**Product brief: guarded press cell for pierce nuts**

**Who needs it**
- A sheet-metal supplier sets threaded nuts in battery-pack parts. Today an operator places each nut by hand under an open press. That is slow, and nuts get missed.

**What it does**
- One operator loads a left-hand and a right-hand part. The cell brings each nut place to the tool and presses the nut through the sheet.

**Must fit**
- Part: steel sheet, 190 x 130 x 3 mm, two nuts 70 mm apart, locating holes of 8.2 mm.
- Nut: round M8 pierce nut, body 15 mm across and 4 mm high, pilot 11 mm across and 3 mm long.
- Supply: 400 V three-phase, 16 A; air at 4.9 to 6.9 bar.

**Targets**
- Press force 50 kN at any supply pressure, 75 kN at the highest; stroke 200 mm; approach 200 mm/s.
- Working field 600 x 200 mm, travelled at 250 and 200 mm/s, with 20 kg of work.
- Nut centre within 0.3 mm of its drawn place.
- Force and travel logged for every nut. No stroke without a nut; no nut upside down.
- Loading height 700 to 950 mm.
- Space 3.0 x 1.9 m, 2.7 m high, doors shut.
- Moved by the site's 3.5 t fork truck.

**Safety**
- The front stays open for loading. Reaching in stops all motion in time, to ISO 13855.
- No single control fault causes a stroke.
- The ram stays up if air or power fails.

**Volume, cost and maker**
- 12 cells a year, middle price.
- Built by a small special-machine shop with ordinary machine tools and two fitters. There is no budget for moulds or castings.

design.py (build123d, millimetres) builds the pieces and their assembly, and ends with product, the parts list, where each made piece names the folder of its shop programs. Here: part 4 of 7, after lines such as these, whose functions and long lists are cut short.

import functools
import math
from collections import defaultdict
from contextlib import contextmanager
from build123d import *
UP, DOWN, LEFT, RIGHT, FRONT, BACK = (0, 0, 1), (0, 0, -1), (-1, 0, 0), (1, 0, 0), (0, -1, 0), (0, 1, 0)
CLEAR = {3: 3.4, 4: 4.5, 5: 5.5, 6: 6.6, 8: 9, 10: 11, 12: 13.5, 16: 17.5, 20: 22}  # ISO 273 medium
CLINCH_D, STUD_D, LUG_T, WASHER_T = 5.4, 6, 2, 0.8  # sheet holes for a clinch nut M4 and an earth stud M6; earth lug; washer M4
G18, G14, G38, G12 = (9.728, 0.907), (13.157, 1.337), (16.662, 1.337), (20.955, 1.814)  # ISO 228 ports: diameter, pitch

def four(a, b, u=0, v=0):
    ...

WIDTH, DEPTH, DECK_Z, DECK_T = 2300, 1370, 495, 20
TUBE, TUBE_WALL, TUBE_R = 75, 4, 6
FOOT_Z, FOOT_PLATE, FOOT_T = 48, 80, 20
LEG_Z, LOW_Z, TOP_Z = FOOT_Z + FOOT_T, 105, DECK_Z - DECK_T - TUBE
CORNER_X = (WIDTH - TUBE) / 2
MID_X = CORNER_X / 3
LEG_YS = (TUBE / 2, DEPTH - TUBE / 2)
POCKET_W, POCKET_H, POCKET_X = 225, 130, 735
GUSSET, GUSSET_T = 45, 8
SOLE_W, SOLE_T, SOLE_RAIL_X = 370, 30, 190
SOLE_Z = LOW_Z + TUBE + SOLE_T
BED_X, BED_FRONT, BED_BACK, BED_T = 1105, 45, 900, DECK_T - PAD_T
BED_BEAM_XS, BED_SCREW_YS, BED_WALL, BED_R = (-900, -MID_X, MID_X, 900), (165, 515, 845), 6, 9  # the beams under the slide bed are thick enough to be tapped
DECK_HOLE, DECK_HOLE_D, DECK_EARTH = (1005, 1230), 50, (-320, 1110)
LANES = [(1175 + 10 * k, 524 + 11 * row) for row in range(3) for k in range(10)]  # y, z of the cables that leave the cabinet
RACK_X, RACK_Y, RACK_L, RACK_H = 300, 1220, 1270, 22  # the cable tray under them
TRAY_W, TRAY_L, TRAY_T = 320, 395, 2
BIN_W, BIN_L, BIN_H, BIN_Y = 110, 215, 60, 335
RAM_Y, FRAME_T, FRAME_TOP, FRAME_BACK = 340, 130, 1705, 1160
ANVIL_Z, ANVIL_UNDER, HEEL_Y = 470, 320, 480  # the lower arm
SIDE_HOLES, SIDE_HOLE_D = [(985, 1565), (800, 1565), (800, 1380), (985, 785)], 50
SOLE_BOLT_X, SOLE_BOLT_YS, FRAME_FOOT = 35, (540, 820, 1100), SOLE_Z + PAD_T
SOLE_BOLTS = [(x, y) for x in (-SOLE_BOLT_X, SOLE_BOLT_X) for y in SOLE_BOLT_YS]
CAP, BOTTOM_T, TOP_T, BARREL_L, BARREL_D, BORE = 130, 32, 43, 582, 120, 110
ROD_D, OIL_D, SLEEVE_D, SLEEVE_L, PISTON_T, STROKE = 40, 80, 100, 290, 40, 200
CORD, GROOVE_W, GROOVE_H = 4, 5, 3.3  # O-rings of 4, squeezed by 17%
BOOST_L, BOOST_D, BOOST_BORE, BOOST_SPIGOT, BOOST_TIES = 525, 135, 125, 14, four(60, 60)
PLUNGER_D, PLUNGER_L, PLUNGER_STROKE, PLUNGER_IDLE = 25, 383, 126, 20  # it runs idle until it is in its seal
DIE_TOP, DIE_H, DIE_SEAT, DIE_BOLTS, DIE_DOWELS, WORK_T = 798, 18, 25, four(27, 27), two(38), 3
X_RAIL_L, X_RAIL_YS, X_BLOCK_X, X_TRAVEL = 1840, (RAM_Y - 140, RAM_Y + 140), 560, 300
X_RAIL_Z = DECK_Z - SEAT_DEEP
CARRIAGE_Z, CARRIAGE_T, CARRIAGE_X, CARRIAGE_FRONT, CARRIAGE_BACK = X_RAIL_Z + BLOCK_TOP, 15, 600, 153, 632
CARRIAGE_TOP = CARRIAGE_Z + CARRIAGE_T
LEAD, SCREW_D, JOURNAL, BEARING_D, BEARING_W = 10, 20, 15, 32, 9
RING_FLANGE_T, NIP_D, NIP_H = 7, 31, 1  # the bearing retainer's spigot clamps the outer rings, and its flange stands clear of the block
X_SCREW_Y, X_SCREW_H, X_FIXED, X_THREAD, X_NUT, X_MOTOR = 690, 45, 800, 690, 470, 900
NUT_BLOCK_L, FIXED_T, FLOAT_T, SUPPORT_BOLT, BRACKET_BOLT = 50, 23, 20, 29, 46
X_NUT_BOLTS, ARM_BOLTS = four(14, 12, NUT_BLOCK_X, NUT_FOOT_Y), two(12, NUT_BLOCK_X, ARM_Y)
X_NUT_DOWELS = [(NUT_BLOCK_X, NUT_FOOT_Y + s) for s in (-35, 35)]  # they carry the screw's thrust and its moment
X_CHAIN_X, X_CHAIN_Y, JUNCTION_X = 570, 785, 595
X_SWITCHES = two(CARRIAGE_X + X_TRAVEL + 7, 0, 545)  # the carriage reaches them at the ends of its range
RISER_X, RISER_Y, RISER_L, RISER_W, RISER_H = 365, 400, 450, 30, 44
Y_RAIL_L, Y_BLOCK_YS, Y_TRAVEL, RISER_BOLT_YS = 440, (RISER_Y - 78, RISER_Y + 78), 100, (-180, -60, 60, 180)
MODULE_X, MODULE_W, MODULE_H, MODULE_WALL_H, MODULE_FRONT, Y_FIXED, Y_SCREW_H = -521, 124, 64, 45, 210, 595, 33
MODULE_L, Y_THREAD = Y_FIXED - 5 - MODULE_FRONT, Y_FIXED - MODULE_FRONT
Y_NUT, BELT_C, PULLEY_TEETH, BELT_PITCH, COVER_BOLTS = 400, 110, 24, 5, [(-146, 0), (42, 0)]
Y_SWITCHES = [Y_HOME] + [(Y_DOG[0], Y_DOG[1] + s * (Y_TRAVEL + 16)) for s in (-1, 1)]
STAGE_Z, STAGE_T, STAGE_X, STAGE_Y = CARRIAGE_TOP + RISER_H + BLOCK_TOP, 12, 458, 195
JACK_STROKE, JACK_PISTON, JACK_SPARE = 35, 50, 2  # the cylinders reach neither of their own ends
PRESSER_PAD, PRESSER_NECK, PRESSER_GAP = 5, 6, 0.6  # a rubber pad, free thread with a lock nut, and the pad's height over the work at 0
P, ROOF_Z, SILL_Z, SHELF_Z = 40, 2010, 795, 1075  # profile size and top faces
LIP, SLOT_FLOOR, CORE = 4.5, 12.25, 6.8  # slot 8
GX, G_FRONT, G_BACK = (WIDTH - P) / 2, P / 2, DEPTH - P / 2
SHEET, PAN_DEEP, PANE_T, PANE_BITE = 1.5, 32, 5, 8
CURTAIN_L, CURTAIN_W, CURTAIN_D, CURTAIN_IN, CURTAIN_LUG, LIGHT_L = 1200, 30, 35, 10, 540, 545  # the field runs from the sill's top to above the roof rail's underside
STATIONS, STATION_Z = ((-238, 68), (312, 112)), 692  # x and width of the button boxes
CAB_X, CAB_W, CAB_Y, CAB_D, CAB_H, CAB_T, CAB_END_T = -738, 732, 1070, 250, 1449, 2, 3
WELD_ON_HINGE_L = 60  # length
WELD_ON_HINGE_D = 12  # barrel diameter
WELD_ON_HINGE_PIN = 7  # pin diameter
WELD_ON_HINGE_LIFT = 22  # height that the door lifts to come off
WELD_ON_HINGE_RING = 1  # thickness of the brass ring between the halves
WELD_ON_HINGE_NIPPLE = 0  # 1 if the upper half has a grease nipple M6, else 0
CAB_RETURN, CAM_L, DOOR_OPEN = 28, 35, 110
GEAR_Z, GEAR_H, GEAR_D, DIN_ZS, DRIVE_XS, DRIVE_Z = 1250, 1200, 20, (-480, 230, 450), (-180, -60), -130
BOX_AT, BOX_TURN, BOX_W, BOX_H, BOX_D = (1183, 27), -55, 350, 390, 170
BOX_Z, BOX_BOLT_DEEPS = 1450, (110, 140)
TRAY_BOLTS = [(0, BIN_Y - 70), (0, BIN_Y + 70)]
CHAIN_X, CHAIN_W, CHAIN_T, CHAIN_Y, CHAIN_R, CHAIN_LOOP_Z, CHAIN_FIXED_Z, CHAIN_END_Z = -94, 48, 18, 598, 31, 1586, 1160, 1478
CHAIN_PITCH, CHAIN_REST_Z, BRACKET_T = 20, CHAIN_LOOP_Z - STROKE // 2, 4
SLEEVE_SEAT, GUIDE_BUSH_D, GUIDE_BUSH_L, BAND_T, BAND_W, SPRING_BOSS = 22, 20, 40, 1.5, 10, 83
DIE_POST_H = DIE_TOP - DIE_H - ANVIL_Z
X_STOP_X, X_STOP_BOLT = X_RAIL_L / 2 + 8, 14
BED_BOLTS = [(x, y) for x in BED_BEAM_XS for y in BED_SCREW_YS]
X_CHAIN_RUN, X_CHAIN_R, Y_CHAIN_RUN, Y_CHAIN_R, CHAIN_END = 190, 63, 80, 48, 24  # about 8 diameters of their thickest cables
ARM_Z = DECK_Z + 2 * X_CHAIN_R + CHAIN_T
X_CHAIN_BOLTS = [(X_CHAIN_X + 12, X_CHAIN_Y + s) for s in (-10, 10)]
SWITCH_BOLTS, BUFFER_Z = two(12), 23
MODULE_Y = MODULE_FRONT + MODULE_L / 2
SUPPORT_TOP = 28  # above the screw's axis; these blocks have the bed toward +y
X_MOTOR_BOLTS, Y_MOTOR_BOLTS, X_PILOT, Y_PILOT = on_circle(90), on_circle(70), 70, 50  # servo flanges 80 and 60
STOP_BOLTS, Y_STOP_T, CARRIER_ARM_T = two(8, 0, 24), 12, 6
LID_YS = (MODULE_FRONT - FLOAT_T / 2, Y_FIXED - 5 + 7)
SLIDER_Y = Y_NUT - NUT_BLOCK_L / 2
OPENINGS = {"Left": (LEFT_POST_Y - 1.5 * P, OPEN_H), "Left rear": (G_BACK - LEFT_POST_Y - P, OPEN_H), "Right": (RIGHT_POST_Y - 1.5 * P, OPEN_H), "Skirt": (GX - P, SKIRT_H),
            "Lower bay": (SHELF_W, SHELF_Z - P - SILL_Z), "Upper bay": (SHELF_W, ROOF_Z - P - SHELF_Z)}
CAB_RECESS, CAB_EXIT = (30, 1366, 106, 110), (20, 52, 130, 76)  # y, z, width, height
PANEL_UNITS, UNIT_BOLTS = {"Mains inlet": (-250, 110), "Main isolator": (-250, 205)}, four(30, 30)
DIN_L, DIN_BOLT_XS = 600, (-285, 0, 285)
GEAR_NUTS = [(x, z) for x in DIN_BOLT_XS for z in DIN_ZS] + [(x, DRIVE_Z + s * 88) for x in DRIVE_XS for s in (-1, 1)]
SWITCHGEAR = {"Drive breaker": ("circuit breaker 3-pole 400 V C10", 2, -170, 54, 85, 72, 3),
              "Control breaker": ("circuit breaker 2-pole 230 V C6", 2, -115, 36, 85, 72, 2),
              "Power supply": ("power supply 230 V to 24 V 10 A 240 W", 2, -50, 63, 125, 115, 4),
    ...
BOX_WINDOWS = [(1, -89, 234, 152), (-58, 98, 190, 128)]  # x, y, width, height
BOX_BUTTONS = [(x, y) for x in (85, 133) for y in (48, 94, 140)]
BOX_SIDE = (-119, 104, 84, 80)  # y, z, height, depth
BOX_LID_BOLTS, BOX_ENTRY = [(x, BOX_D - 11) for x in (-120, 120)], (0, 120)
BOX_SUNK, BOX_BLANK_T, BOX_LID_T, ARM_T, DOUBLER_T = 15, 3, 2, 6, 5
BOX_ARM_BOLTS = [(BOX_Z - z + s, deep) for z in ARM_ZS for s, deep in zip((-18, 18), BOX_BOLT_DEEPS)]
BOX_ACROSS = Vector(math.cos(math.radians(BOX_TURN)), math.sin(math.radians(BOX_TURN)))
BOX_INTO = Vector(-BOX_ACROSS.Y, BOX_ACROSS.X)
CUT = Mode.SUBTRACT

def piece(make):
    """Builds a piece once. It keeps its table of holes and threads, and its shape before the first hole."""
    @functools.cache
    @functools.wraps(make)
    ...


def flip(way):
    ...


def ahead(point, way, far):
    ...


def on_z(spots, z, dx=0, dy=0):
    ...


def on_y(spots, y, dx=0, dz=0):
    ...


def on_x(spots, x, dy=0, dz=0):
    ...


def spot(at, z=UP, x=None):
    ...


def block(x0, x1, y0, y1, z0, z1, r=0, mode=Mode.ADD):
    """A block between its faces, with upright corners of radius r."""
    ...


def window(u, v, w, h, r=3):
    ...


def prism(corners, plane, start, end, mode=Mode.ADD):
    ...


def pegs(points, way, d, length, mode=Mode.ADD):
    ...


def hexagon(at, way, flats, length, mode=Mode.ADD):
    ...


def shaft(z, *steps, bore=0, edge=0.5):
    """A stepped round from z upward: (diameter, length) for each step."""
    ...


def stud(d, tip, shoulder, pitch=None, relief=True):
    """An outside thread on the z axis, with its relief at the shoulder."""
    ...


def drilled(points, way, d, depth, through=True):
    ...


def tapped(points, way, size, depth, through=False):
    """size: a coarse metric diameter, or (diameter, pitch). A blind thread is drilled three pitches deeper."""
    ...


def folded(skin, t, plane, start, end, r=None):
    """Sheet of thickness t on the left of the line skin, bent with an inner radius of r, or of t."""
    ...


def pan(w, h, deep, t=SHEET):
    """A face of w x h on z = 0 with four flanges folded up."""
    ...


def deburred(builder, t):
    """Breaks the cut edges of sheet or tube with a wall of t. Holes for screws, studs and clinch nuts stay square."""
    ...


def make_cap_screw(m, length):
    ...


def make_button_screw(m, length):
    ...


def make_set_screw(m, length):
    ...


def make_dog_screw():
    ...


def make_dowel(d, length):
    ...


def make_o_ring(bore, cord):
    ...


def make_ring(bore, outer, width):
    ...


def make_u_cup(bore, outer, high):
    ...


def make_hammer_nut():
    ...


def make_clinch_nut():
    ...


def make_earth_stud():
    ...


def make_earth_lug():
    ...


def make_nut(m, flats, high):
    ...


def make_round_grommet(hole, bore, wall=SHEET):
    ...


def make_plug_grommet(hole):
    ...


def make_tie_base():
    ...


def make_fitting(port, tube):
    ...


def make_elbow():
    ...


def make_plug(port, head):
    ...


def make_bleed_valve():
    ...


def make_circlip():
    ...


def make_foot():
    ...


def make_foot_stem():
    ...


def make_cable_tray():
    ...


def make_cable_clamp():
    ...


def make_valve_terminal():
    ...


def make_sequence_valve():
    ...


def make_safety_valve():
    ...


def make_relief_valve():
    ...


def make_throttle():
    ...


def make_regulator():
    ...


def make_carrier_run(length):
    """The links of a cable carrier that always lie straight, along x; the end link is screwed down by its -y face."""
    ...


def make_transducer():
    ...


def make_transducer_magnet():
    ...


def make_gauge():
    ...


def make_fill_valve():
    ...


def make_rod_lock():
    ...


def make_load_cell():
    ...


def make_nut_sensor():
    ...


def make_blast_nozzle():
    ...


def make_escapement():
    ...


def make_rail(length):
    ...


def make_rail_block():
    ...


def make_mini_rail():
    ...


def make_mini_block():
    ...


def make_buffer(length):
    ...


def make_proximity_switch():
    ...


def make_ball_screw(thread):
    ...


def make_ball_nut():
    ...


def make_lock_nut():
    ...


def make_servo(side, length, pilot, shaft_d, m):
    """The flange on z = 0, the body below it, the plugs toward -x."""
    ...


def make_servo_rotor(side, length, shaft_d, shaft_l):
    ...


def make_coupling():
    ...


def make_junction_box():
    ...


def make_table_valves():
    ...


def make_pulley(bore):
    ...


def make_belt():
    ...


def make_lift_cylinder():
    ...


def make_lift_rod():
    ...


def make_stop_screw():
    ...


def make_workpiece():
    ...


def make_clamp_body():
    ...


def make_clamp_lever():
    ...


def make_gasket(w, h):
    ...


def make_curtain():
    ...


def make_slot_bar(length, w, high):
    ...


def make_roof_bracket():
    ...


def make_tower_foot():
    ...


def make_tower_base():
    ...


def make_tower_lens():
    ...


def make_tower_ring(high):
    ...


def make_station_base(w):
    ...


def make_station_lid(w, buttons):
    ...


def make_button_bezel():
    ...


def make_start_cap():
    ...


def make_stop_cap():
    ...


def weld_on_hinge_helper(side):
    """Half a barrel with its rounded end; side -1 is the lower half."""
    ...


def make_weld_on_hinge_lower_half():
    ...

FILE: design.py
def make_weld_on_hinge_upper_half():
    with BuildPart() as half:
        add(weld_on_hinge_helper(1))
        with Locations(Location((0, WELD_ON_HINGE_LIFT / 2, WELD_ON_HINGE_D / 2), (90, 0, 0))):
            Cylinder(WELD_ON_HINGE_PIN / 2 + 0.1, WELD_ON_HINGE_LIFT + 2, mode=Mode.SUBTRACT)
        if WELD_ON_HINGE_NIPPLE:
            with Locations((0, WELD_ON_HINGE_L / 4, WELD_ON_HINGE_D - 0.5)):
                Cylinder(3.8, 3.5, align=(Align.CENTER, Align.CENTER, Align.MIN))
                Cylinder(2.2, 8, align=(Align.CENTER, Align.CENTER, Align.MIN))
                with Locations((0, 0, 7)):
                    Cylinder(3.2, 2.5, align=(Align.CENTER, Align.CENTER, Align.MIN))
                Cylinder(1, 20, mode=Mode.SUBTRACT)  # the grease's way to the pin
    return half.part


def make_weld_on_hinge_ring():
    with BuildPart() as ring:
        with Locations(Location((0, 0, WELD_ON_HINGE_D / 2), (90, 0, 0))):
            Cylinder(WELD_ON_HINGE_D / 2, WELD_ON_HINGE_RING - 0.04)
            Cylinder(WELD_ON_HINGE_PIN / 2 + 0.1, WELD_ON_HINGE_RING, mode=Mode.SUBTRACT)
    return ring.part


@piece
def make_lock_barrel():
    with BuildPart() as barrel:  # the door's face on z = 0
        shaft(-16, (19, 16), bore=13.1, edge=0)
        block(-10, 10, -8, 8, -16, 0, mode=Mode.INTERSECT)
        shaft(0, (23, 2.5), bore=13.1)
        stud(19, -16, 0, 1, False)
    return barrel.part


@piece
def make_barrel_nut():
    with BuildPart() as nut:
        hexagon((0, 0, -SHEET), DOWN, 22, 3)
        tapped([(0, 0, -SHEET)], DOWN, (19, 1), 3, True)
    return nut.part


@piece
def make_lock_cam():
    grip = SHEET + CAB_T
    with BuildPart() as cam:  # the plug, and its cranked cam as locked
        shaft(-18.2, (13, 20.7), edge=0.3)
        prism([(-8, -18.2), (19, -18.2), (19, -grip - 2), (CAM_L, -grip - 2), (CAM_L, -grip), (17, -grip), (17, -16.2), (-8, -16.2)], Plane.XZ, -8, 8)
        block(-1.15, 1.15, -3.9, 3.9, -12, 3, mode=CUT)
    return cam.part


@piece
def make_door_unit(switch):
    with BuildPart() as unit:  # a CEE inlet, or a switch with its handle
        block(-37.5, 37.5, -37.5, 37.5, 0, 4, 6)
        pegs([(0, 0, -45)], UP, 54, 45)
        pegs([(0, 0, 4)], UP, 56 if switch else 62, 12 if switch else 38)
        block(-6, 6, -30, 30, 16, 34, 4) if switch else pegs([(0, 0, 6)], UP, 56, 36, CUT)
        drilled(on_z(UNIT_BOLTS, 4), DOWN, CLEAR[4], 4)
    return unit.part


@piece
def make_grommet():
    w, h = CAB_EXIT[2:]
    with BuildPart() as grommet:  # snaps into the cable exit, and grips each cable
        prism(window(0, 0, w + 3, h + 3), Plane.XY, -2, CAB_T + 2)
        prism(window(0, 0, w + 9, h + 9), Plane.XY, 0, CAB_T, CUT)
        prism(window(0, 0, w, h), Plane.XY, 0, CAB_T)
        pegs(on_z(LANES, -2, -CAB_Y - CAB_D / 2 - CAB_EXIT[0], -DECK_Z - CAB_END_T - CAB_EXIT[1]), UP, 8, CAB_T + 4, CUT)
    return grommet.part


@piece
def make_gear_plate():
    with BuildPart() as plate:  # its face on y = 0, toward the door
        folded([(320, -GEAR_D), (320, 0), (-320, 0), (-320, -GEAR_D)], 2, Plane.XY, -GEAR_H / 2, GEAR_H / 2)
        pegs(on_y(GEAR_NUTS, 0), FRONT, CLINCH_D, 2, CUT)
    return plate.part


@piece
def make_din_rail():
    side = [(12.5, 1), (12.5, 7.5), (17.5, 7.5), (17.5, 6.5), (13.5, 6.5), (13.5, 0)]
    with BuildPart() as rail:  # top-hat rail 35 x 7.5
        prism([(y, z) for z, y in side + [(-z, y) for z, y in side[::-1]]], Plane.YZ, -DIN_L / 2, DIN_L / 2)
        drilled([(x, 1, 0) for x in DIN_BOLT_XS], FRONT, CLEAR[4], 1)
    return rail.part


@piece
def make_din_unit(w, h, deep, poles):
    with BuildPart() as unit:  # clips on the rail, which lies along x on y = 0
        prism([(4, -h / 2), (0.6 * deep, -h / 2), (0.6 * deep, 14 - h / 2), (deep, 14 - h / 2), (deep, h / 2 - 14), (0.6 * deep, h / 2 - 14), (0.6 * deep, h / 2), (4, h / 2),
               (4, 17.6), (6.4, 16.9), (6.4, 17.6), (7.5, 17.6), (7.5, -17.6), (6.4, -17.6), (6.4, -16.9), (4, -17.6)], Plane.YZ, -w / 2, w / 2)
        pegs([(w * ((k + 0.5) / poles - 0.5), 0.6 * deep, s * (h / 2 - 7)) for k in range(poles) for s in (-1, 1)], FRONT, 4, 4, CUT)
    return unit.part


@piece
def make_servo_drive():
    with BuildPart() as drive:
        block(-28, 28, 0, 4, -96, 96)
        block(-28, 28, 4, 160, -78, 78, 3)
        for z in (-50, -5, 45):
            block(-18, -4, 160, 172, z - 16, z + 16)
        for x in (10, 15, 20):
            block(x, x + 2.5, 10, 110, 60, 78, mode=CUT)
        drilled([(0, 4, -88), (0, 4, 88)], FRONT, CLEAR[4], 4)
    return drive.part


# ---------------------------------------------------------------- control box: x along its face, y down, z into it
@piece
def make_box_shell():
    with BuildPart() as shell:
        pan(BOX_W, BOX_H, BOX_D)
        for cutout in BOX_WINDOWS:
            prism(window(*cutout), Plane.XY, 0, SHEET, CUT)
        pegs(on_z(BOX_BUTTONS, 0), UP, 22.5, SHEET, CUT)  # 22 mm panel holes
        prism(window(*BOX_SIDE), Plane.YZ, BOX_W / 2 - SHEET, BOX_W / 2, CUT)
        pegs(on_y([(x, BOX_D / 2) for x in (-85, 0, 85)], -BOX_H / 2), BACK, 22.5, SHEET, CUT)
        pegs(on_x([BOX_ENTRY], -BOX_W / 2), RIGHT, 20, SHEET, CUT)  # cable entry
        pegs(on_x(BOX_ARM_BOLTS, -BOX_W / 2), RIGHT, CLEAR[5], SHEET, CUT)
        for way in (FRONT, BACK):
            pegs(on_y(BOX_LID_BOLTS, way[1] * BOX_H / 2), flip(way), CLEAR[4], SHEET, CUT)
        deburred(shell, SHEET)
    return shell.part


def display_bolts(w, h):
    return four(w / 2 - 20, h / 2 + 8)


@piece
def make_box_blank():
    with BuildPart() as blank:  # lies turned over behind the face, and carries the displays
        pan(BOX_W - 12, BOX_H - 12, BOX_SUNK, BOX_BLANK_T)
        for x, y, w, h in BOX_WINDOWS:
            prism(window(x, -y, w, h), Plane.XY, 0, BOX_BLANK_T, CUT)
        for x, y, w, h in BOX_WINDOWS:
            tapped(on_z(display_bolts(w, h), 0, x, -y), UP, 3, BOX_BLANK_T, True)
        deburred(blank, BOX_BLANK_T)
    return blank.part


@piece
def make_box_doubler():
    h = BOX_H / 2 - SHEET
    with BuildPart() as doubler:  # ties the side that hangs on the arms to the top and the bottom
        folded([(-h, 60), (-h, 0), (h, 0), (h, 60)], DOUBLER_T, Plane.XZ, 21 - BOX_D, -92)
        pegs(on_z(BOX_ARM_BOLTS, 0), UP, CLEAR[5], DOUBLER_T, CUT)
        pegs(on_z([BOX_ENTRY], 0), UP, 30, DOUBLER_T, CUT)
    return doubler.part


@piece
def make_box_recess():
    with BuildPart() as recess:
        pan(BOX_SIDE[2] + 4, BOX_SIDE[3] + 4, 14)
    return recess.part


@piece
def make_box_lid():
    with BuildPart() as lid:
        pan(BOX_W - 2 * SHEET - 1, BOX_H - 2 * SHEET, 20, BOX_LID_T)
        for way in (FRONT, BACK):
            pegs([(x, way[1] * (BOX_H / 2 - SHEET), BOX_D - z) for x, z in BOX_LID_BOLTS], flip(way), CLINCH_D, BOX_LID_T, CUT)
    return lid.part


@piece
def make_display(w, h):
    with BuildPart() as unit:  # its face fills a cut-out of w x h; the sockets are at its back
        block(0.3 - w / 2, w / 2 - 0.3, 0.3 - h / 2, h / 2 - 0.3, -BOX_BLANK_T, 0, 3)
        block(-w / 2, w / 2, -h / 2 - 14, h / 2 + 14, 0, 3, 3)
        block(5 - w / 2, w / 2 - 5, 5 - h / 2, h / 2 - 5, 3, 42, 5)
        pegs([(25 * k, 0, 42) for k in range(-2, 3)], UP, 12, 8)
        drilled(on_z(display_bolts(w, h), 3), DOWN, CLEAR[3], 3)
    return unit.part


BOX_PLACE = spot(tuple(Vector(*BOX_AT, BOX_Z) + BOX_ACROSS * (BOX_W / 2)), tuple(BOX_INTO), tuple(BOX_ACROSS))


@piece
def make_box_arm():
    knee, tip = (tuple(Vector(*BOX_AT) + BOX_INTO * s)[:2] for s in (84, 155))
    with BuildPart() as arm:  # from the post's outer face round to the box's side
        skin = [(WIDTH / 2, 9), (WIDTH / 2, knee[1] + ARM_T), (knee[0] - ARM_T * math.tan(math.radians(90 + BOX_TURN) / 2), knee[1] + ARM_T), tuple(Vector(*tip) - BOX_ACROSS * ARM_T)[:2]]
        folded(skin[::-1], ARM_T, Plane.XY, -38, 38)
        pegs([(WIDTH / 2, G_FRONT, z) for z in (-22, 22)], RIGHT, CLEAR[6], ARM_T, CUT)
        tapped([tuple(Vector(*BOX_AT, -s) + BOX_INTO * deep) for s, deep in zip((-18, 18), BOX_BOLT_DEEPS)], tuple(-BOX_ACROSS), 5, ARM_T, True)
    return arm.part


@piece
def make_monitor():
    with BuildPart() as monitor:
        shaft(0, (195, 12), edge=3)
        pegs([(0, 0, 12)], UP, 18, 62)
        prism(window(-40, 227, 432, 312), Plane.YZ, -9.5, 9.5)
    return monitor.part


@piece
def make_computer():
    with BuildPart() as computer:  # 4U; its plugs and slots look left
        block(-200, 200, -215, 215, 6, 183, 3)
        pegs(on_z(four(170, 180), 0), UP, 24, 6)
        block(200, 203, -240, 240, 6, 183)
        for k in range(14):
            block(-200, -196, -185 + 21 * k, -171 + 21 * k, 25, 130, mode=CUT)
        pegs([(-200, 165, 140), (-200, 165, 85)], RIGHT, 48, 3, CUT)
        block(-200, -197, -150, 90, 145, 168, mode=CUT)
    return computer.part


# ---------------------------------------------------------------- the list of pieces
PIECES, SHAPES = {}, {}
MILD, SHEET_STEEL, C45, ALLOY, TOOL = "mild steel S235", "steel DC01", "steel C45", "alloy steel 42CrMo4", "tool steel O1"
ALU, EXTRUDED, STAINLESS, SHAFTING = "aluminium 6061-T6", "aluminium 6063-T6", "stainless steel 304", "hardened shaft steel"
GREY, BLUE, ORANGE, BLACK, BRIGHT = "#7f8184 paint", "#2f78d2 paint", "#f0a020 paint", "blackened steel", "steel"
CABINET_GREY, BOX_GREY, PALE = "#b9bab2 paint", "#8d8e80 paint", "#dcdcd8 paint"


def made(material, finish, *names, **words):
    for name in names:
        folder = name.lower().replace(" ", "_").replace("-", "_")
        PIECES[name] = dict(folder=folder, material=material, finish=finish, **words)
        SHAPES[name] = (globals()["make_" + folder],)


def bought(name, what, shape, material=None, finish=None, grams=None, **words):
    """shape: the function that draws it, and its sizes."""
    PIECES[name] = {k: v for k, v in dict(bought=what, material=material, finish=finish, grams=grams, **words).items() if v is not None}
    SHAPES[name] = shape if isinstance(shape, tuple) else (shape,)
    return name


def shape(name):
    make, *sizes = SHAPES[name]
    return make(*sizes)


made(MILD, GREY, "Corner leg", "Middle leg", "Long beam", "Bay beam", "Cross beam", "Bed beam", "Bed pad", "Frame pad", "Fork pocket", "Foot plate", "Gusset", "Sole plate", "Deck")
made("structural steel S355", GREY, "C-frame")
made(STAINLESS, "stainless steel", "Drip tray", "Bin holder", "Slug bin", "Carrier tray", "Carrier bracket", "Table bracket", "Chute cover", "Chute plate", "Module lid")
made(MILD, BLUE, "Work barrel", "Intensifier barrel")
made(C45, BLUE, "Intensifier head")
made(C45, BLACK, "Rod cap", "Oil cap", "Intensifier foot", "Rod coupler", "Crosshead", "Ram block", "Punch retainer", "Finger housing", "Post cap")
made(ALLOY, BLACK, "Work tie rod", "Intensifier tie rod")
made(ALLOY, BRIGHT, "Oil sleeve", "Work piston", "Oil ram", "Die post", "Piston rod", "Plunger")
made(C45, "zinc steel", "Guide sleeve", "Nose plate", "Spring post", "Work rest", "Locating pin", "Switch dog", "Presser", "Handle")
made(ALLOY, GREY, "Punch holder")
made(SHAFTING, "chrome", "Guide rod", "Lock rod")
made(C45, BRIGHT, "Nose post", "Partition")
made(TOOL, BRIGHT, "Punch", "Nose tube", "Die")
made("phosphor bronze", "bronze", "Rod bush", "Guide bush")
made("aluminium 7075-T6", "aluminium", "Bridge")
made(ALU, "aluminium", "Air piston", "Reservoir piston", "Chute", "Slide bed", "Carriage plate", "X stop", "Y stop", "Fixed block", "Floating block", "Motor bracket",
     "X nut block", "Carrier riser", "Carrier arm", "Riser", "Module front", "Module back", "Belt cover", "Slider", "Slider plate", "Drive link", "Cross plate", "Guide upright", "Guide hanger",
     "Lift frame", "Fixture spacer", "Fixture plate", "Bearing retainer", "Rear frame")
made(MILD, "zinc steel", "Regulator shelf")
made("acetal (POM)", "black plastic", "Nut stop")
made("spring steel", BRIGHT, "Return spring", "Nose spring", "Lift spring")
made("spring steel", BRIGHT, "Nut finger", flexible=True)
made(EXTRUDED, "aluminium", "Module housing", "Corner post", "Rear post", "Side post", "Shelf post", "Skirt post", "Front foot rail", "Front sill", "Front roof rail", "Rear roof rail",
     "Side foot rail", "Left sill", "Left roof rail", "Right rail", "Left rafter", "Right rafter", "Left purlin", "Middle purlin", "Short rail", "Shelf side rail", "Rear sill",
     "Rear left foot rail", "Rear middle foot rail", "Rear right foot rail")
made(SHEET_STEEL, GREY, "Side skirt", "Front skirt", "Rear middle skirt", "Rear right skirt", "Lower side panel", "Upper side panel")
made(MILD, GREY, "Left station bracket", "Right station bracket")
made(SHEET_STEEL, "#eeeeee paint", "Shelf")
made("PC", "clear", "Left pane", "Left rear pane", "Right pane", "Skirt pane", "Lower bay pane", "Upper bay pane", "Rear pane")
made(SHEET_STEEL, ORANGE, "Curtain cover")
made(SHEET_STEEL, CABINET_GREY, "Cabinet shell", "Cabinet roof", "Cabinet floor", "Cabinet recess", "Cabinet door", "Cabinet panel", "Gear plate")
made(SHEET_STEEL, BOX_GREY, "Box shell", "Box blank", "Box recess", "Box lid")
made(MILD, BOX_GREY, "Box arm", "Box doubler")

RUBBER, URETHANE, DARK, LIGHT = ("rubber NBR", "black rubber"), ("TPU", "#2a58a8 plastic"), "#262626 plastic", "#d4d4d0 plastic"
FOOT, RAIL_20 = "levelling foot M20 x 90, base 80, 15 kN", "profile rail 20, cut to"
bought("Foot", FOOT, make_foot, "steel", ORANGE, 650)
bought("Foot stem", FOOT, make_foot_stem, "steel", "zinc steel", 230)
bought("Foot nut", "ISO4035 M20", (make_nut, 20, 30, 10))
for name, d, length in (("Die", 8, 30), ("Fixture", 10, 60), ("Ram", 10, 60), ("Thrust", 10, 30), ("Tool", 6, 20), ("Nose", 4, 16)):
    bought(f"{name} dowel", f"ISO2338 {d}x{length}", (make_dowel, d, length))
bought("Finger screw", "set screw with dog point M4 x 16, ISO 4028", make_dog_screw, "steel", BLACK, 1.2)
for bore, cord in ((23, 2), (32, 2), (34, 3), (73, CORD), (103, CORD), (118, CORD)):
    bought(f"O-ring {bore}", f"ORING {bore}x{cord}", (make_o_ring, bore, cord))
for name, sizes in (("Rod seal", (ROD_D, 50, 7)), ("Plunger seal", (PLUNGER_D, 33, 5)), ("Ram seal", (65, OIL_D, 10))):
    bought(name, "hydraulic seal {} x {} x {}, polyurethane u-cup, 400 bar".format(*sizes), (make_u_cup, *sizes), *URETHANE)
bought("Rod wiper", "rod wiper 40 x 45 x 4, polyurethane", (make_ring, ROD_D - 0.2, 45, 4), *URETHANE)
for bore in (OIL_D, BORE, BOOST_BORE):
    bought(f"Wear band {bore}", f"PTFE guide band 9.7 x 1.5, cut for a bore of {bore}", (make_ring, bore - 2 * BAND_T, bore - 0.06, BAND_W - 0.3), "PTFE", "#6b5a3c plastic", flexible=True)
bought("Oil plug", "screw plug G3/8, short, with bonded seal, 400 bar", (make_plug, G38, 22), "steel", "zinc steel", 22)
bought("Riser plug", "screw plug G1/2, short, with bonded seal, 400 bar", (make_plug, G12, 26), "steel", "zinc steel", 34)
bought("Bleed valve", "bleed screw G1/8 with ball seat and bonded seal, 400 bar", make_bleed_valve, "steel", BLACK, 4)
bought("Air fitting", "swivel push-in elbow G3/8 for tube 12, 10 bar", make_elbow, "brass", "chrome", 55)
bought("Lift fitting", "push-in fitting G1/8 for tube 6, 10 bar", (make_fitting, G18, 6), "brass", "chrome", 12)
bought("Oil gauge", "pressure gauge 40, G1/4, 0 to 250 bar", make_gauge, "steel", "stainless steel", 110)
bought("Fill valve", "oil fill and bleed coupling G1/4, 400 bar", make_fill_valve, "steel", "zinc steel", 30)
bought("Rod lock", "self-energising rod lock for a rod of 20, 10 kN, spring-applied, with release valve 24 V 1 W and switch", make_rod_lock, "steel", DARK, 2100)
bought("Load cell", "ring load cell 150 kN, 50 x 30, for an M16 screw, 2 mV/V at 10 V", make_load_cell, "steel", "stainless steel", 420)
bought("Transducer", "magnetostrictive travel transducer 250 mm, 24 V 2 W, 0.005 mm", make_transducer, "aluminium", "aluminium", 450)
bought("Transducer magnet", "floating position magnet for a travel transducer", make_transducer_magnet, "PA6", DARK, 30)
bought("Nut sensor", "inductive proximity switch M4 x 0.5, 24 V 0.2 W", make_nut_sensor, "steel", "stainless steel", 2)
bought("Escapement", "two-pin air escapement, bore 10, 6 bar", make_escapement, "aluminium", "aluminium", 240)
bought("Blast nozzle", "air nozzle M3 for tube 4, its jet slanted at 30 degrees, 6 bar", make_blast_nozzle, "brass", "chrome", 4)
bought("Valve terminal", "valve terminal, six 5/2 solenoid valves 24 V 1 W, 1100 l/min, 10 bar", make_valve_terminal, "aluminium", PALE, 1500)
bought("Sequence valve", "pressure sequence valve G3/8 that starts the power stroke, 10 bar", make_sequence_valve, "aluminium", "aluminium", 380)
bought("Regulator", "filter, regulator and lubricator G3/8 with gauge and safety exhaust valve 24 V 2 W, 10 bar", make_regulator, "aluminium", "aluminium", 780)
bought("Safety valve", "press safety valve: double 5/2, cross-monitored, G3/8, two solenoids 24 V 2 W, 10 bar", make_safety_valve, "aluminium", "aluminium", 2100)
bought("Relief valve", "air relief valve G3/8, sealed at 7 bar", make_relief_valve, "brass", "brass", 130)
bought("Approach throttle", "one-way flow control valve for tube 12, with lock nut and pilot port, 10 bar", make_throttle, "aluminium", "aluminium", 240)
for axis, radius, fixed, moving in (("Ram", CHAIN_R, CHAIN_REST_Z - CHAIN_FIXED_Z, CHAIN_LOOP_Z - CHAIN_END_Z), ("X", X_CHAIN_R, CHAIN_END, CHAIN_END),
                                    ("Y", Y_CHAIN_R, CHAIN_END, CHAIN_END)):
    for end, length in (("fixed", fixed), ("moving", moving)):
        bought(f"{axis} carrier {end} end", f"cable carrier 18 x 48, radius {radius}, with steel nuts M4 in its ends", (make_carrier_run, length), "PA6", DARK)
bought("X rail", f"{RAIL_20} {X_RAIL_L}", (make_rail, X_RAIL_L), "bearing steel", "ground steel", 4070)
bought("Y rail", f"{RAIL_20} {Y_RAIL_L}", (make_rail, Y_RAIL_L), "bearing steel", "ground steel", 970)
bought("Rail block", "ball carriage for profile rail 20, standard, 17.8 kN", make_rail_block, "bearing steel", "ground steel", 300)
bought("Lift rail", "miniature profile rail 15, cut to 85", make_mini_rail, "bearing steel", "ground steel", 90)
bought("Lift block", "ball carriage for miniature profile rail 15, 4.6 kN", make_mini_block, "bearing steel", "ground steel", 60)
bought("X buffer", "rubber buffer 10 x 15, stud M4", (make_buffer, 15), *RUBBER, 3)
bought("Y buffer", "rubber buffer 10 x 5, stud M4", (make_buffer, 5), *RUBBER, 2)
bought("Limit switch", "inductive limit switch 24 V 0.3 W, range 8 mm on all metals", make_proximity_switch, "PA6", DARK, 20)
for axis, thread, side, length, pilot, shaft_d, shaft_l, m, watts, grams in (("X", X_THREAD, 80, 150, X_PILOT, 19, 35, 6, 750, 2900), ("Y", Y_THREAD, 60, 130, Y_PILOT, 14, 40, 5, 400, 1400)):
    screw_name, servo_name = f"ball screw and nut 20 x {LEAD}, thread {thread} long, 10 kN", f"AC servo motor {side}, 400 V {watts} W 3000 rpm with absolute encoder"
    bought(f"{axis} screw", screw_name, (make_ball_screw, thread), "bearing steel", "ground steel", round(2.4 * thread + 80))
    bought(f"{axis} ball nut", screw_name, make_ball_nut, "bearing steel", "ground steel", 380)
    bought(f"{axis} motor", servo_name, (make_servo, side, length, pilot, shaft_d, m), "aluminium", "aluminium", round(0.7 * grams))
    bought(f"{axis} rotor", servo_name, (make_servo_rotor, side, length, shaft_d, shaft_l), "steel", BRIGHT, round(0.3 * grams))
for name, what in (("Thrust", "angular contact ball bearing 7002, 15 x 32 x 9, sealed"), ("Floating", "BEARING 6002")):
    bought(f"{name} inner ring", what, (make_ring, JOURNAL, 20.4, BEARING_W), "bearing steel", "ground steel")
    bought(f"{name} outer ring", what, (make_ring, 21, BEARING_D, BEARING_W), "bearing steel", "ground steel")
bought("Motor washer", "ISO7089 M4", (make_ring, 4.3, 9, WASHER_T))
bought("Lock nut", "shaft lock nut M15 x 1", make_lock_nut, "steel", BLACK, 16)
bought("Circlip", "shaft circlip DIN 471 15 x 1, groove 14.3 x 1.1", make_circlip, "spring steel", "blackened spring steel", 0.7)
bought("Coupling", "bellows clamp coupling 40 x 50, bores 19 and 12, 10 N m", make_coupling, "aluminium", "aluminium", 120)
bought("Screw pulley", "timing pulley HTD 5M, 24 teeth, 15 wide, bore 12", (make_pulley, 12), "aluminium", "aluminium", 55)
bought("Motor pulley", "timing pulley HTD 5M, 24 teeth, 15 wide, bore 14", (make_pulley, 14), "aluminium", "aluminium", 52)
bought("Belt", "timing belt HTD 5M, 15 wide, endless, 340 long, 68 teeth", make_belt, *RUBBER, 20, flexible=True)
bought("Junction box", "field box for the slide: motor plugs, bus plugs and sensor inputs, 24 V 2 W", make_junction_box, "aluminium", DARK, 400)
bought("Table valves", "bus valve block, two solenoid valves 24 V 1 W with pilot check valves and flow controls, eight sensor inputs", make_table_valves, "aluminium", DARK, 420)
JACK = f"compact air cylinder 40 x {JACK_STROKE} with end position sensors 24 V, inside thread M8, 6 bar"
CLAMP = "lever clamp air cylinder, bore 25, spring return, 8 N m at 6 bar, with sensor 24 V for shut"
bought("Lift cylinder", JACK, make_lift_cylinder, "aluminium", "aluminium", 380)
bought("Lift rod", JACK, make_lift_rod, "steel", "chrome", 100)
bought("Clamp body", CLAMP, make_clamp_body, "aluminium", "aluminium", 170)
bought("Clamp lever", CLAMP, make_clamp_lever, "steel", "zinc steel", 75)
bought("Presser pad", "rubber buffer 10 x 5, stud M4", (make_buffer, PRESSER_PAD), *RUBBER, 2)
bought("Presser nut", "ISO4035 M6", (make_nut, 6, 10, 3))
bought("Lift stop", "stop screw M10 x 95 with hexagon head and urethane cap", make_stop_screw, "steel", "zinc steel", 68)
bought("Stop nut", "ISO4035 M10", (make_nut, 10, 16, 5))
bought("Workpiece", "the customer's sheet part, 190 x 130 x 3", make_workpiece, "steel", BLACK, 520, prop=True)
bought("Slot nut", "hammer nut M6 for slot 8", make_hammer_nut, "steel", "zinc steel", 5)
for name, (w, h) in OPENINGS.items():
    bought(f"{name} gasket", f"glazing channel for slot 8 and a pane of 5, cut to {2 * (w + h) + 98:.0f}", (make_gasket, w, h), "rubber EPDM", "#8a8c90 plastic")
bought("Curtain sender", f"safety light curtain sender {CURTAIN_L} without dead zone, type 4, 14 mm, 24 V 3 W", make_curtain, "aluminium", ORANGE, 1400)
bought("Curtain receiver", f"safety light curtain receiver {CURTAIN_L} without dead zone, type 4, two outputs, 24 V 4 W", make_curtain, "aluminium", ORANGE, 1400)
bought("Work light", "LED work light 545, 24 V 12 W", (make_slot_bar, LIGHT_L, 30, 18), "aluminium", PALE, 350)
bought("Roof bracket", "die-cast corner bracket 40 for slot 8", make_roof_bracket, "aluminium", "aluminium", 30)
TOWER = "signal tower 56, three LED lamps 24 V 1 W, on a folding foot"
bought("Tower foot", TOWER, make_tower_foot, "PC", LIGHT, 130)
bought("Tower base", TOWER, make_tower_base, "PC", "#55565a plastic", 70)
bought("Tower ring", TOWER, (make_tower_ring, 5), "PC", "#55565a plastic", 8)
bought("Tower cap", TOWER, (make_tower_ring, 20), "PC", "#55565a plastic", 20)
for name, colour in (("Green lamp", "#10c860"), ("Yellow lamp", "#e0d010"), ("Red lamp", "#d01018")):
    bought(name, TOWER, make_tower_lens, "PC", colour + " plastic", 45)
STATION_BUTTONS = {"Left": (0,), "Right": (-24, 24)}
for (side, buttons), (_, wide), what in zip(STATION_BUTTONS.items(), STATIONS, ("start button station, 1 NO + 1 NC, 24 V", "start button and emergency stop station, 1 NO + 3 NC, 24 V")):
    bought(f"{side} station base", what, (make_station_base, wide), "PC", "#8c8d90 plastic", wide)
    bought(f"{side} station lid", what, (make_station_lid, wide, buttons), "PC", "#f0c020 plastic", wide)
    bought(f"{side} button bezel", what, make_button_bezel, "zinc", "chrome", 30)
    bought(f"{side} start button", what, make_start_cap, "PC", "#10a058 plastic", 4)
bought("Stop button", PIECES["Right station base"]["bought"], make_stop_cap, "PC", "#d01018 plastic", 15)
bought("Mains inlet", "CEE appliance inlet 400 V 16 A, 3P + N + PE", (make_door_unit, False), "PA6", "#c02020 plastic", 150)
bought("Main isolator", "main switch 3-pole 400 V 25 A, lockable", (make_door_unit, True), "PA6", "#f0c020 plastic", 190)
HINGE, CAM_LOCK = "weld-on bullet hinge 12 x 60, 30 kg a pair", "cam lock 19 x 16, cranked cam 35, 2 keys"
bought("Hinge pin half", HINGE, make_weld_on_hinge_lower_half, MILD, CABINET_GREY, 31.8)
bought("Hinge ring", HINGE, make_weld_on_hinge_ring, "brass", "brass", 0.63)
bought("Hinge door half", HINGE, make_weld_on_hinge_upper_half, MILD, CABINET_GREY, 18.6)
bought("Lock barrel", CAM_LOCK, make_lock_barrel, "zinc", "chrome", 17.6)
bought("Barrel nut", CAM_LOCK, make_barrel_nut, "steel", "zinc steel", 3.2)
bought("Lock cam", CAM_LOCK, make_lock_cam, "zinc", "zinc steel", 25)
bought("Cable grommet", "membrane grommet plate with strain relief, 30 cables up to 8, cut-out 130 x 76", make_grommet, *RUBBER)
bought("Deck grommet", "long rubber grommet for a 50 mm hole, 50 x 40", (make_round_grommet, DECK_HOLE_D, 40, DECK_T), *RUBBER)

bought("Hose grommet 50", f"push-in rubber grommet for a {SIDE_HOLE_D} mm hole", (make_plug_grommet, SIDE_HOLE_D), *RUBBER)
bought("Cable tray", f"cable tray 110 with tie holes and a foot flange, cut to {RACK_L}", make_cable_tray, "steel", GREY, 1900)
bought("Cable clamp", "cable clamp bar for seven cables and a hose", make_cable_clamp, "PA6", "#77797c plastic", 35)
bought("Shelf grommet", "rubber grommet for a 35 mm hole, 35 x 28", (make_round_grommet, 35, 28), *RUBBER)
bought("Box grommet", "rubber grommet for a 20 mm hole, 20 x 15", (make_round_grommet, 20, 15), *RUBBER)
bought("Sill grommet", "rubber sleeve for a 7 mm hole, 7 x 5 x 40", (make_ring, 5, 7.2, P), *RUBBER)
bought("Tie base", "self-adhesive base 20 x 20 with cable tie", make_tie_base, "PA6", LIGHT, 2)
bought("Clinch nut", "CLINCH M4", make_clinch_nut)
bought("Earth stud", "STUD M6x16", make_earth_stud)
bought("Earth lug", "crimp ring terminal M6 for the earth wire, with serrated lock washer", make_earth_lug, "copper", "tin", 3)
bought("Earth nut", "ISO4032 M6", (make_nut, 6, 10, 5.2))
bought("Mounting rail", "top-hat rail 35 x 7.5, cut to 600", make_din_rail, "steel", "zinc steel", 200)
bought("Servo drive", "servo drive 400 V 1 kW, 3 A, 9 A peak, with safe stop 1 and safe torque off", make_servo_drive, "aluminium", DARK, 1500)
for name, (what, _, _, *sizes) in SWITCHGEAR.items():
    bought(name, what, (make_din_unit, *sizes), "PC", LIGHT, round(0.0008 * sizes[0] * sizes[1] * sizes[2], -1))
DISPLAYS = {"Touch panel": "touch panel 10 inch, 24 V 10 W", "Press monitor": "force and travel monitor 24 V 15 W"}
for (name, what), (_, _, w, h) in zip(DISPLAYS.items(), BOX_WINDOWS):
    bought(name, what, (make_display, w, h), "aluminium", BOX_GREY, 1200)
bought("Screen", "monitor 19 inch on its foot, 230 V 20 W", make_monitor, "ABS", DARK, 3200)
bought("Computer", "industrial computer 4U, 230 V 150 W", make_computer, "steel", "#a6a7a0 paint", 11000)


# ---------------------------------------------------------------- placing, joining and the order of work
PLACES, AT, BODY, JOINS, STEPS = defaultdict(list), {}, {}, [], [[]]
SCREWS = {"Cap": ("ISO4762", make_cap_screw), "Button": ("ISO7380", make_button_screw), "Set": ("ISO4026", make_set_screw)}


def numbers(vector):
    return [round(v, 4) + 0 for v in vector]


def point_on(copy, point):
    return numbers((AT[copy] * Pos(*point)).position)


def way_on(copy, way):
    return numbers((AT[copy] * Pos(*way)).position - AT[copy].position)


def kind(copy):
    return copy.rsplit("-", 1)[0]


def facing(at, way):
    """z along a level way, y up."""
    return spot(at, way, (-way[1], way[0], 0))


def place(name, places, body="frame"):
    copies = []
    for at in [places] if isinstance(places, Location) else places:
        PLACES[name].append(at)
        copies.append(f"{name}-{len(PLACES[name])}")
        AT[copies[-1]], BODY[copies[-1]] = at, body
    return copies


def step(copies, way=UP, travel=60, **how):
    STEPS[-1].append({"put": list(copies), **({} if "path" in how or "in_place" in how else {"from": numbers(way), "travel": travel}), **how})
    return copies


def put(name, places, body="frame", way=UP, travel=60, **how):
    return step(place(name, places, body), way, travel, **how)


def put_each(name, places, body="frame", way=UP, travel=60):
    """Every copy comes along a way of its own frame."""
    return [step([copy], way_on(copy, way), travel)[0] for copy in place(name, places, body)]


@contextmanager
def group(name, way=UP, travel=60, **how):
    """What is put inside is built aside, and then goes in as one."""
    STEPS.append([])
    yield
    STEPS[0].append({"group": name, "steps": STEPS.pop()})
    step(["@" + name], way, travel, **how)


def join(how, firsts, seconds):
    """Joins in pairs; a single second one takes all the first."""
    JOINS.extend([a, b, how] for a, b in zip(firsts, seconds * len(firsts) if len(seconds) == 1 else seconds))


def weld_up(copies):
    """Welds every two that meet face to face."""
    boxes = [(AT[c] * shape(kind(c))).bounding_box() for c in copies]
    for k, (a, one) in enumerate(zip(copies, boxes)):
        for b, other in zip(copies[:k], boxes):
            shared = sorted(min(p, q) - max(r, s) for p, q, r, s in zip(one.max, other.max, one.min, other.min))
            if abs(shared[0]) < 0.01 and shared[1] > 7:
                JOINS.append([a, b, "weld"])


def screw(copies, m, length, seats=None, way=None, head="Cap", then=None, sunk=0):
    """Screws through these copies: in their clearance holes for m, or at seats along a way of their own frame. then: a further move out of a hollow."""
    name = bought(f"{head} screw M{m}x{length}", f"{SCREWS[head][0]} M{m}x{length}", (SCREWS[head][1], m, length))
    by_way, clear = defaultdict(list), length + 18
    for copy in copies:
        holes = [(p, way, sunk) for p in seats] if seats else [
            (h["at"], h["along"], h.get("sink", (0, 0))[1]) for h in shape(kind(copy)).holes if h["d"] == CLEAR[m] and way in (None, h["along"])]
        for mouth, along, deep in holes:
            clear = max(clear, length + deep + 5)
            by_way[tuple(way_on(copy, flip(along)))] += place(name, AT[copy] * spot(ahead(mouth, along, deep), flip(along)), BODY[copy])
    for out, screws in by_way.items():
        step(screws, out, clear, **({"path": [[v * (length + sunk + 2) for v in out], then]} if then else {}))


def press_in(name, copies, seats, way):
    """Clinch nuts or studs in a sheet; they stand out along way."""
    join("press", put(name, [AT[copies[0]] * spot(p, way) for p in seats], BODY[copies[0]], way_on(copies[0], way), 12), copies)


def dowel(name, copies, spots, z, way):
    """Dowels pressed into a piece's face at z; half of each stands out along way."""
    half = shape(name).bounding_box().size.Z / 2
    join("press", put(name, [AT[copies[0]] * Pos(x, y, z - half) for x, y in spots], BODY[copies[0]], way, 2 * half), copies)


def earth_point(copies, far_face, way, t):
    press_in("Earth stud", copies, [far_face], way)
    for name, rise in (("Earth lug", t), ("Earth nut", t + LUG_T)):
        put_each(name, AT[copies[0]] * spot(ahead(far_face, way, rise), way), BODY[copies[0]], travel=55)


def slot_nuts(at, seats, way, along):
    """Hammer nuts under the lips of a slot whose mouth lies at seats; way leads into it. Each goes in lengthwise and is turned."""
    for seat in seats:
        nut, = place("Slot nut", at * spot(ahead(seat, way, LIP), flip(way), along))
        step([nut], way_on(nut, UP), 15, turn={"at": point_on(nut, (0, 0, 0)), "axis": way_on(nut, UP), "angle": 90})


def on_slots(name, at, sides, thick, way, travel=60, out=None):
    """A piece screwed to the guard. sides: (seats on the profile's face, way into the slot, way of the slot), in the piece's frame."""
    for side in sides:
        slot_nuts(at, *side)
    copy = put(name, at, "frame", numbers((at * Pos(*way)).position - at.position), travel)
    for seats, into, _ in sides:
        screw(copy, 6, 2 * math.ceil((thick + LIP + 4.5) / 2), [ahead(p, into, -thick) for p in seats], into, "Button", out and [60 * v for v in way_on(copy[0], out)])
    return copy


# ---------------------------------------------------------------- base and C-frame
def build_base():
    legs = [(x, y) for x in (-CORNER_X, -MID_X, MID_X, CORNER_X) for y in LEG_YS]
    low, top = LOW_Z + TUBE / 2, TOP_Z + TUBE / 2
    steel = put("Foot plate", [Pos(x, y, FOOT_Z) for x, y in legs])
    steel += put("Corner leg", [Pos(x, y, LEG_Z) for x, y in legs if abs(x) > MID_X])
    steel += put("Middle leg", [Pos(x, y, LEG_Z) for x, y in legs if abs(x) == MID_X])
    steel += put("Bay beam", [spot((x + TUBE / 2, y, low), RIGHT) for x, y in legs[:6]], travel=400)
    steel += put("Cross beam", [spot((s * x, TUBE, low), BACK) for x in (CORNER_X, MID_X, SOLE_RAIL_X) for s in (-1, 1)], travel=400)
    sole = put("Sole plate", Pos(0, 0, SOLE_Z - SOLE_T))
    pads = put("Frame pad", [Pos(0, y, SOLE_Z) for y in SOLE_BOLT_YS])
    steel += sole + pads + put("Long beam", [spot((TUBE - WIDTH / 2, y, top), RIGHT) for y in LEG_YS], travel=100)
    steel += put("Cross beam", [spot((x, TUBE, top), BACK) for x in (-CORNER_X, CORNER_X)], travel=100)
    steel += put("Bed beam", [spot((x, TUBE, top), BACK) for x in BED_BEAM_XS], travel=100)
    steel += put("Bed pad", [Pos(x, y, DECK_Z - DECK_T) for x, y in BED_BOLTS])
    steel += put("Fork pocket", [spot((x, 0, TOP_Z - POCKET_H / 2), BACK) for x in (-POCKET_X, POCKET_X)], way=FRONT, travel=DEPTH + 20)
    for y, out in zip(LEG_YS, (FRONT, BACK)):
        corners = [(s * (MID_X - TUBE / 2), y + out[1] * 21, z, s, rise) for s in (-1, 1) for z, rise in ((LOW_Z + TUBE, 1), (TOP_Z, -1))]
        steel += put("Gusset", [spot((x, v - s * rise * GUSSET_T / 2, z), (0, s * rise, 0), (-s, 0, 0)) for x, v, z, s, rise in corners], way=out, travel=40)
    weld_up(steel + put("Deck", Pos(0, 0, DECK_Z - DECK_T)))
    for k, (x, y) in enumerate(legs, 1):
        with group(f"foot {k}", DOWN, 60):
            step(place("Foot", Pos(x, y, 0)) + place("Foot stem", Pos(x, y, 0)))
            put("Foot nut", Pos(x, y, FOOT_Z - 10), travel=70)

    screw(put("Cable tray", Pos(RACK_X, RACK_Y, DECK_Z)), 6, 12, head="Button")
    put("Deck grommet", Pos(*DECK_HOLE, DECK_Z - DECK_T))
    put("C-frame", Pos(0, 0, 0), travel=320)
    screw(sole, 20, 65, on_z(SOLE_BOLTS, 0), UP)
    put("Drip tray", Pos(0, 0, SOLE_Z), way=FRONT, travel=500)
    holder = put("Bin holder", Pos(0, BIN_Y, SOLE_Z + TRAY_T), way=FRONT, travel=480)
    screw(holder, 5, 12, on_z(TRAY_BOLTS, SHEET, 0, -BIN_Y), DOWN, "Button")
    join("rests", put("Slug bin", Pos(0, BIN_Y, SOLE_Z + TRAY_T + SHEET), path=[[0, 0, 18], [0, -480, 0]]), holder)
    bed = put("Slide bed", Pos(0, 0, DECK_Z - BED_T), path=[[0, 0, 25], [0, -920, 0]])
    screw(bed, 6, 20)
    dowels = put("Die dowel", [Pos(x, RAM_Y + y, ANVIL_Z - 14) for x, y in DIE_DOWELS])
    join("press", dowels, ["C-frame-1"])
    post = put("Die post", Pos(0, RAM_Y, ANVIL_Z))
    for pair in (DIE_BOLTS[:2], DIE_BOLTS[2:]):
        screw(post, 8, 30, on_z(pair, 16), DOWN)
    put("Die", Pos(0, RAM_Y, DIE_TOP - DIE_H))
    screw(post, 5, 5, [(0, -DIE_SEAT / 2 - 5, DIE_POST_H - 11)], BACK, "Set")


# ---------------------------------------------------------------- slides
X_AXIS = spot((X_FIXED, X_SCREW_Y, DECK_Z + X_SCREW_H), LEFT)
Y_AXIS = spot((MODULE_X, Y_FIXED, CARRIAGE_TOP + Y_SCREW_H), FRONT)
Y_MOTOR_AT = Y_AXIS * spot((-BELT_C, 0, 13 - FIXED_T), DOWN)
OVER_DIE = [[0, 0, 300], [0, -700, 0]]


def screw_set(axis, at, thread, nut_at, fixed, moving, nut_block, nut_place, fixed_block, float_block):
    """A ball screw with its nut, bearings and their blocks."""
    turning = axis.lower() + " screw"
    far = numbers((at * Pos(0, 0, 1)).position - at.position)
    near = flip(far)
    spindle, nut = place(f"{axis} screw", at, turning), place(f"{axis} ball nut", at * Pos(0, 0, nut_at), moving)
    step(spindle + nut)
    put(nut_block, nut_place, moving, far, thread - nut_at + 30)
    screw(nut, 6, 20)
    housing = put(fixed_block, at, fixed, near, 80)
    for z in (-BEARING_W, -2 * BEARING_W):
        step(place("Thrust inner ring", at * Pos(0, 0, z), turning) + place("Thrust outer ring", at * Pos(0, 0, z), fixed), near)
    put("Lock nut", at * Pos(0, 0, -2 * BEARING_W - 8), turning, near)
    screw(put("Bearing retainer", at * Pos(0, 0, -2 * BEARING_W - NIP_H - RING_FLANGE_T), fixed, near), 4, 16)  # crosswise to 1.2 N m, with thread locker
    end = at * Pos(0, 0, thread)
    step(place("Floating inner ring", end, turning) + place("Floating outer ring", end, fixed), far, 30)
    join("snap", put("Circlip", end * Pos(0, 0, BEARING_W), turning, far, 10), spindle)
    return spindle, housing + put(float_block, end, fixed, far, 30)


def build_x_slide():
    rails = put("X rail", [Pos(0, y, X_RAIL_Z) for y in X_RAIL_YS])
    screw(rails, 5, 20)
    for side, way in ((-1, LEFT), (1, RIGHT)):
        put("Rail block", [Pos(side * X_BLOCK_X, y, X_RAIL_Z) for y in X_RAIL_YS], "carriage", way, 420)
        places = [Pos(side * X_STOP_X, y, DECK_Z) for y in X_RAIL_YS]
        screw(put("X stop", places), 5, 35)
        put("X buffer", [at * spot((-side * 8, 0, BUFFER_Z), flip(way)) for at in places], way=flip(way), travel=15)
    screw(put("Limit switch", [Pos(x, y, DECK_Z) for x, y in X_SWITCHES]), 4, 20)
    screw(put("Carriage plate", Pos(0, 0, CARRIAGE_Z), "carriage", path=OVER_DIE), 5, 16)
    with group("X screw set", UP, 90):
        spindle, blocks = screw_set("X", X_AXIS, X_THREAD, X_FIXED - X_NUT, "frame", "carriage", "X nut block", Pos(X_NUT, X_SCREW_Y, DECK_Z + X_SCREW_H), "Fixed block", "Floating block")
        coupling = put("Coupling", X_AXIS * Pos(0, 0, -85), "x screw", RIGHT)
    screw(blocks, 8, 80)
    screw(["X nut block-1"], 8, 30)
    join("press", put("Thrust dowel", [Pos(x, y, CARRIAGE_Z + 1) for x, y in X_NUT_DOWELS], "carriage"), ["Carriage plate-1"])
    flange = X_AXIS * Pos(0, 0, X_FIXED - X_MOTOR)
    screw(put("Motor bracket", flange, way=RIGHT), 8, 80)
    motor, rotor = place("X motor", flange * Rot(0, 0, 180)), place("X rotor", flange, "x screw")
    step(motor + rotor, RIGHT, 45)
    screw(motor, 6, 20)
    join("clamp", spindle + rotor, coupling)
    put("Carrier riser", Pos(0, 0, DECK_Z + X_SCREW_H + SUPPORT_TOP), "carriage")
    step(place("X carrier fixed end", spot((X_CHAIN_X, X_CHAIN_Y, DECK_Z + CHAIN_T / 2), FRONT))
         + place("X carrier moving end", spot((X_CHAIN_X, X_CHAIN_Y, ARM_Z - CHAIN_T / 2), BACK), "carriage"))
    screw(["Slide bed-1"], 4, 20, on_z(X_CHAIN_BOLTS, 0), UP)
    arm = put("Carrier arm", Pos(0, 0, ARM_Z), "carriage")
    screw(arm, 6, 90, on_z(ARM_BOLTS, CARRIER_ARM_T), DOWN)
    screw(arm, 4, 10, head="Button")
    screw(put("Junction box", Pos(JUNCTION_X, X_CHAIN_Y, ARM_Z + CARRIER_ARM_T), "carriage"), 4, 12)


def build_y_slide():
    risers = put("Riser", [Pos(x, RISER_Y, CARRIAGE_TOP) for x in (-RISER_X, RISER_X)], "carriage")
    screw(risers, 6, 50)
    screw(put("Y rail", [AT[r] * Location((0, 0, RISER_H), (0, 0, 90)) for r in risers], "carriage"), 5, 20)
    for y, way in zip(Y_BLOCK_YS, (FRONT, BACK)):
        put("Rail block", [Location((x, y, CARRIAGE_TOP + RISER_H), (0, 0, 90)) for x in (-RISER_X, RISER_X)], "cross table", way, 200)
        places = [AT[r] * facing(ahead((0, 0, 0), way, RISER_L / 2), way) for r in risers]
        screw(put("Y stop", places, "carriage", way, 30), 5, 20)
        put("Y buffer", [at * spot((0, RISER_H + BUFFER_Z, 0), DOWN) for at in places], "carriage", flip(way), 15)
    screw(put("Limit switch", [Pos(x, y, CARRIAGE_TOP) for x, y in Y_SWITCHES], "carriage"), 4, 20)
    screw(put("Module housing", Pos(MODULE_X, MODULE_Y, CARRIAGE_TOP), "carriage"), 6, 20)
    with group("Y screw set", UP, 80):
        spindle, ends = screw_set("Y", Y_AXIS, Y_THREAD, Y_FIXED - Y_NUT, "carriage", "cross table", "Slider", Pos(MODULE_X, Y_NUT, CARRIAGE_TOP + Y_SCREW_H), "Module back", "Module front")
    screw(ends, 4, 25)
    motor, rotor = place("Y motor", Y_MOTOR_AT, "carriage"), place("Y rotor", Y_MOTOR_AT, "y motor")
    step(motor + rotor, FRONT)
    washers = put("Motor washer", [Y_MOTOR_AT * spot((x, y, -9), DOWN) for x, y in Y_MOTOR_BOLTS], "carriage", FRONT, 20)
    screw(washers, 4, 16, [(0, 0, WASHER_T)], DOWN)
    with group("belt drive", BACK, 40):
        pulleys = [put(name, Y_AXIS * spot((x, 0, -27), DOWN, LEFT), body, BACK, 40) for name, x, body in (("Screw pulley", 0, "y screw"), ("Motor pulley", -BELT_C, "y motor"))]
        put("Belt", Y_AXIS * Pos(0, 0, -45), "carriage", in_place="wound")  # the endless belt is laid round the two loose pulleys
    for pulley, bore in zip(pulleys, (12, 14)):
        screw(pulley, 5, 6, [(0, bore / 2 + 6, 4)], FRONT, "Set")
    screw(put("Belt cover", Y_AXIS * Pos(0, 0, -38 - FIXED_T), "carriage", BACK), 4, 40)
    lid = put("Module lid", Pos(MODULE_X, 0, CARRIAGE_TOP + MODULE_H), "carriage")
    screw(lid, 4, 8, [(x, y, 2) for x in (-30, 30) for y in LID_YS], DOWN, "Button")
    screw(put("Slider plate", Pos(MODULE_X, SLIDER_Y, STAGE_Z), "cross table"), 5, 16)
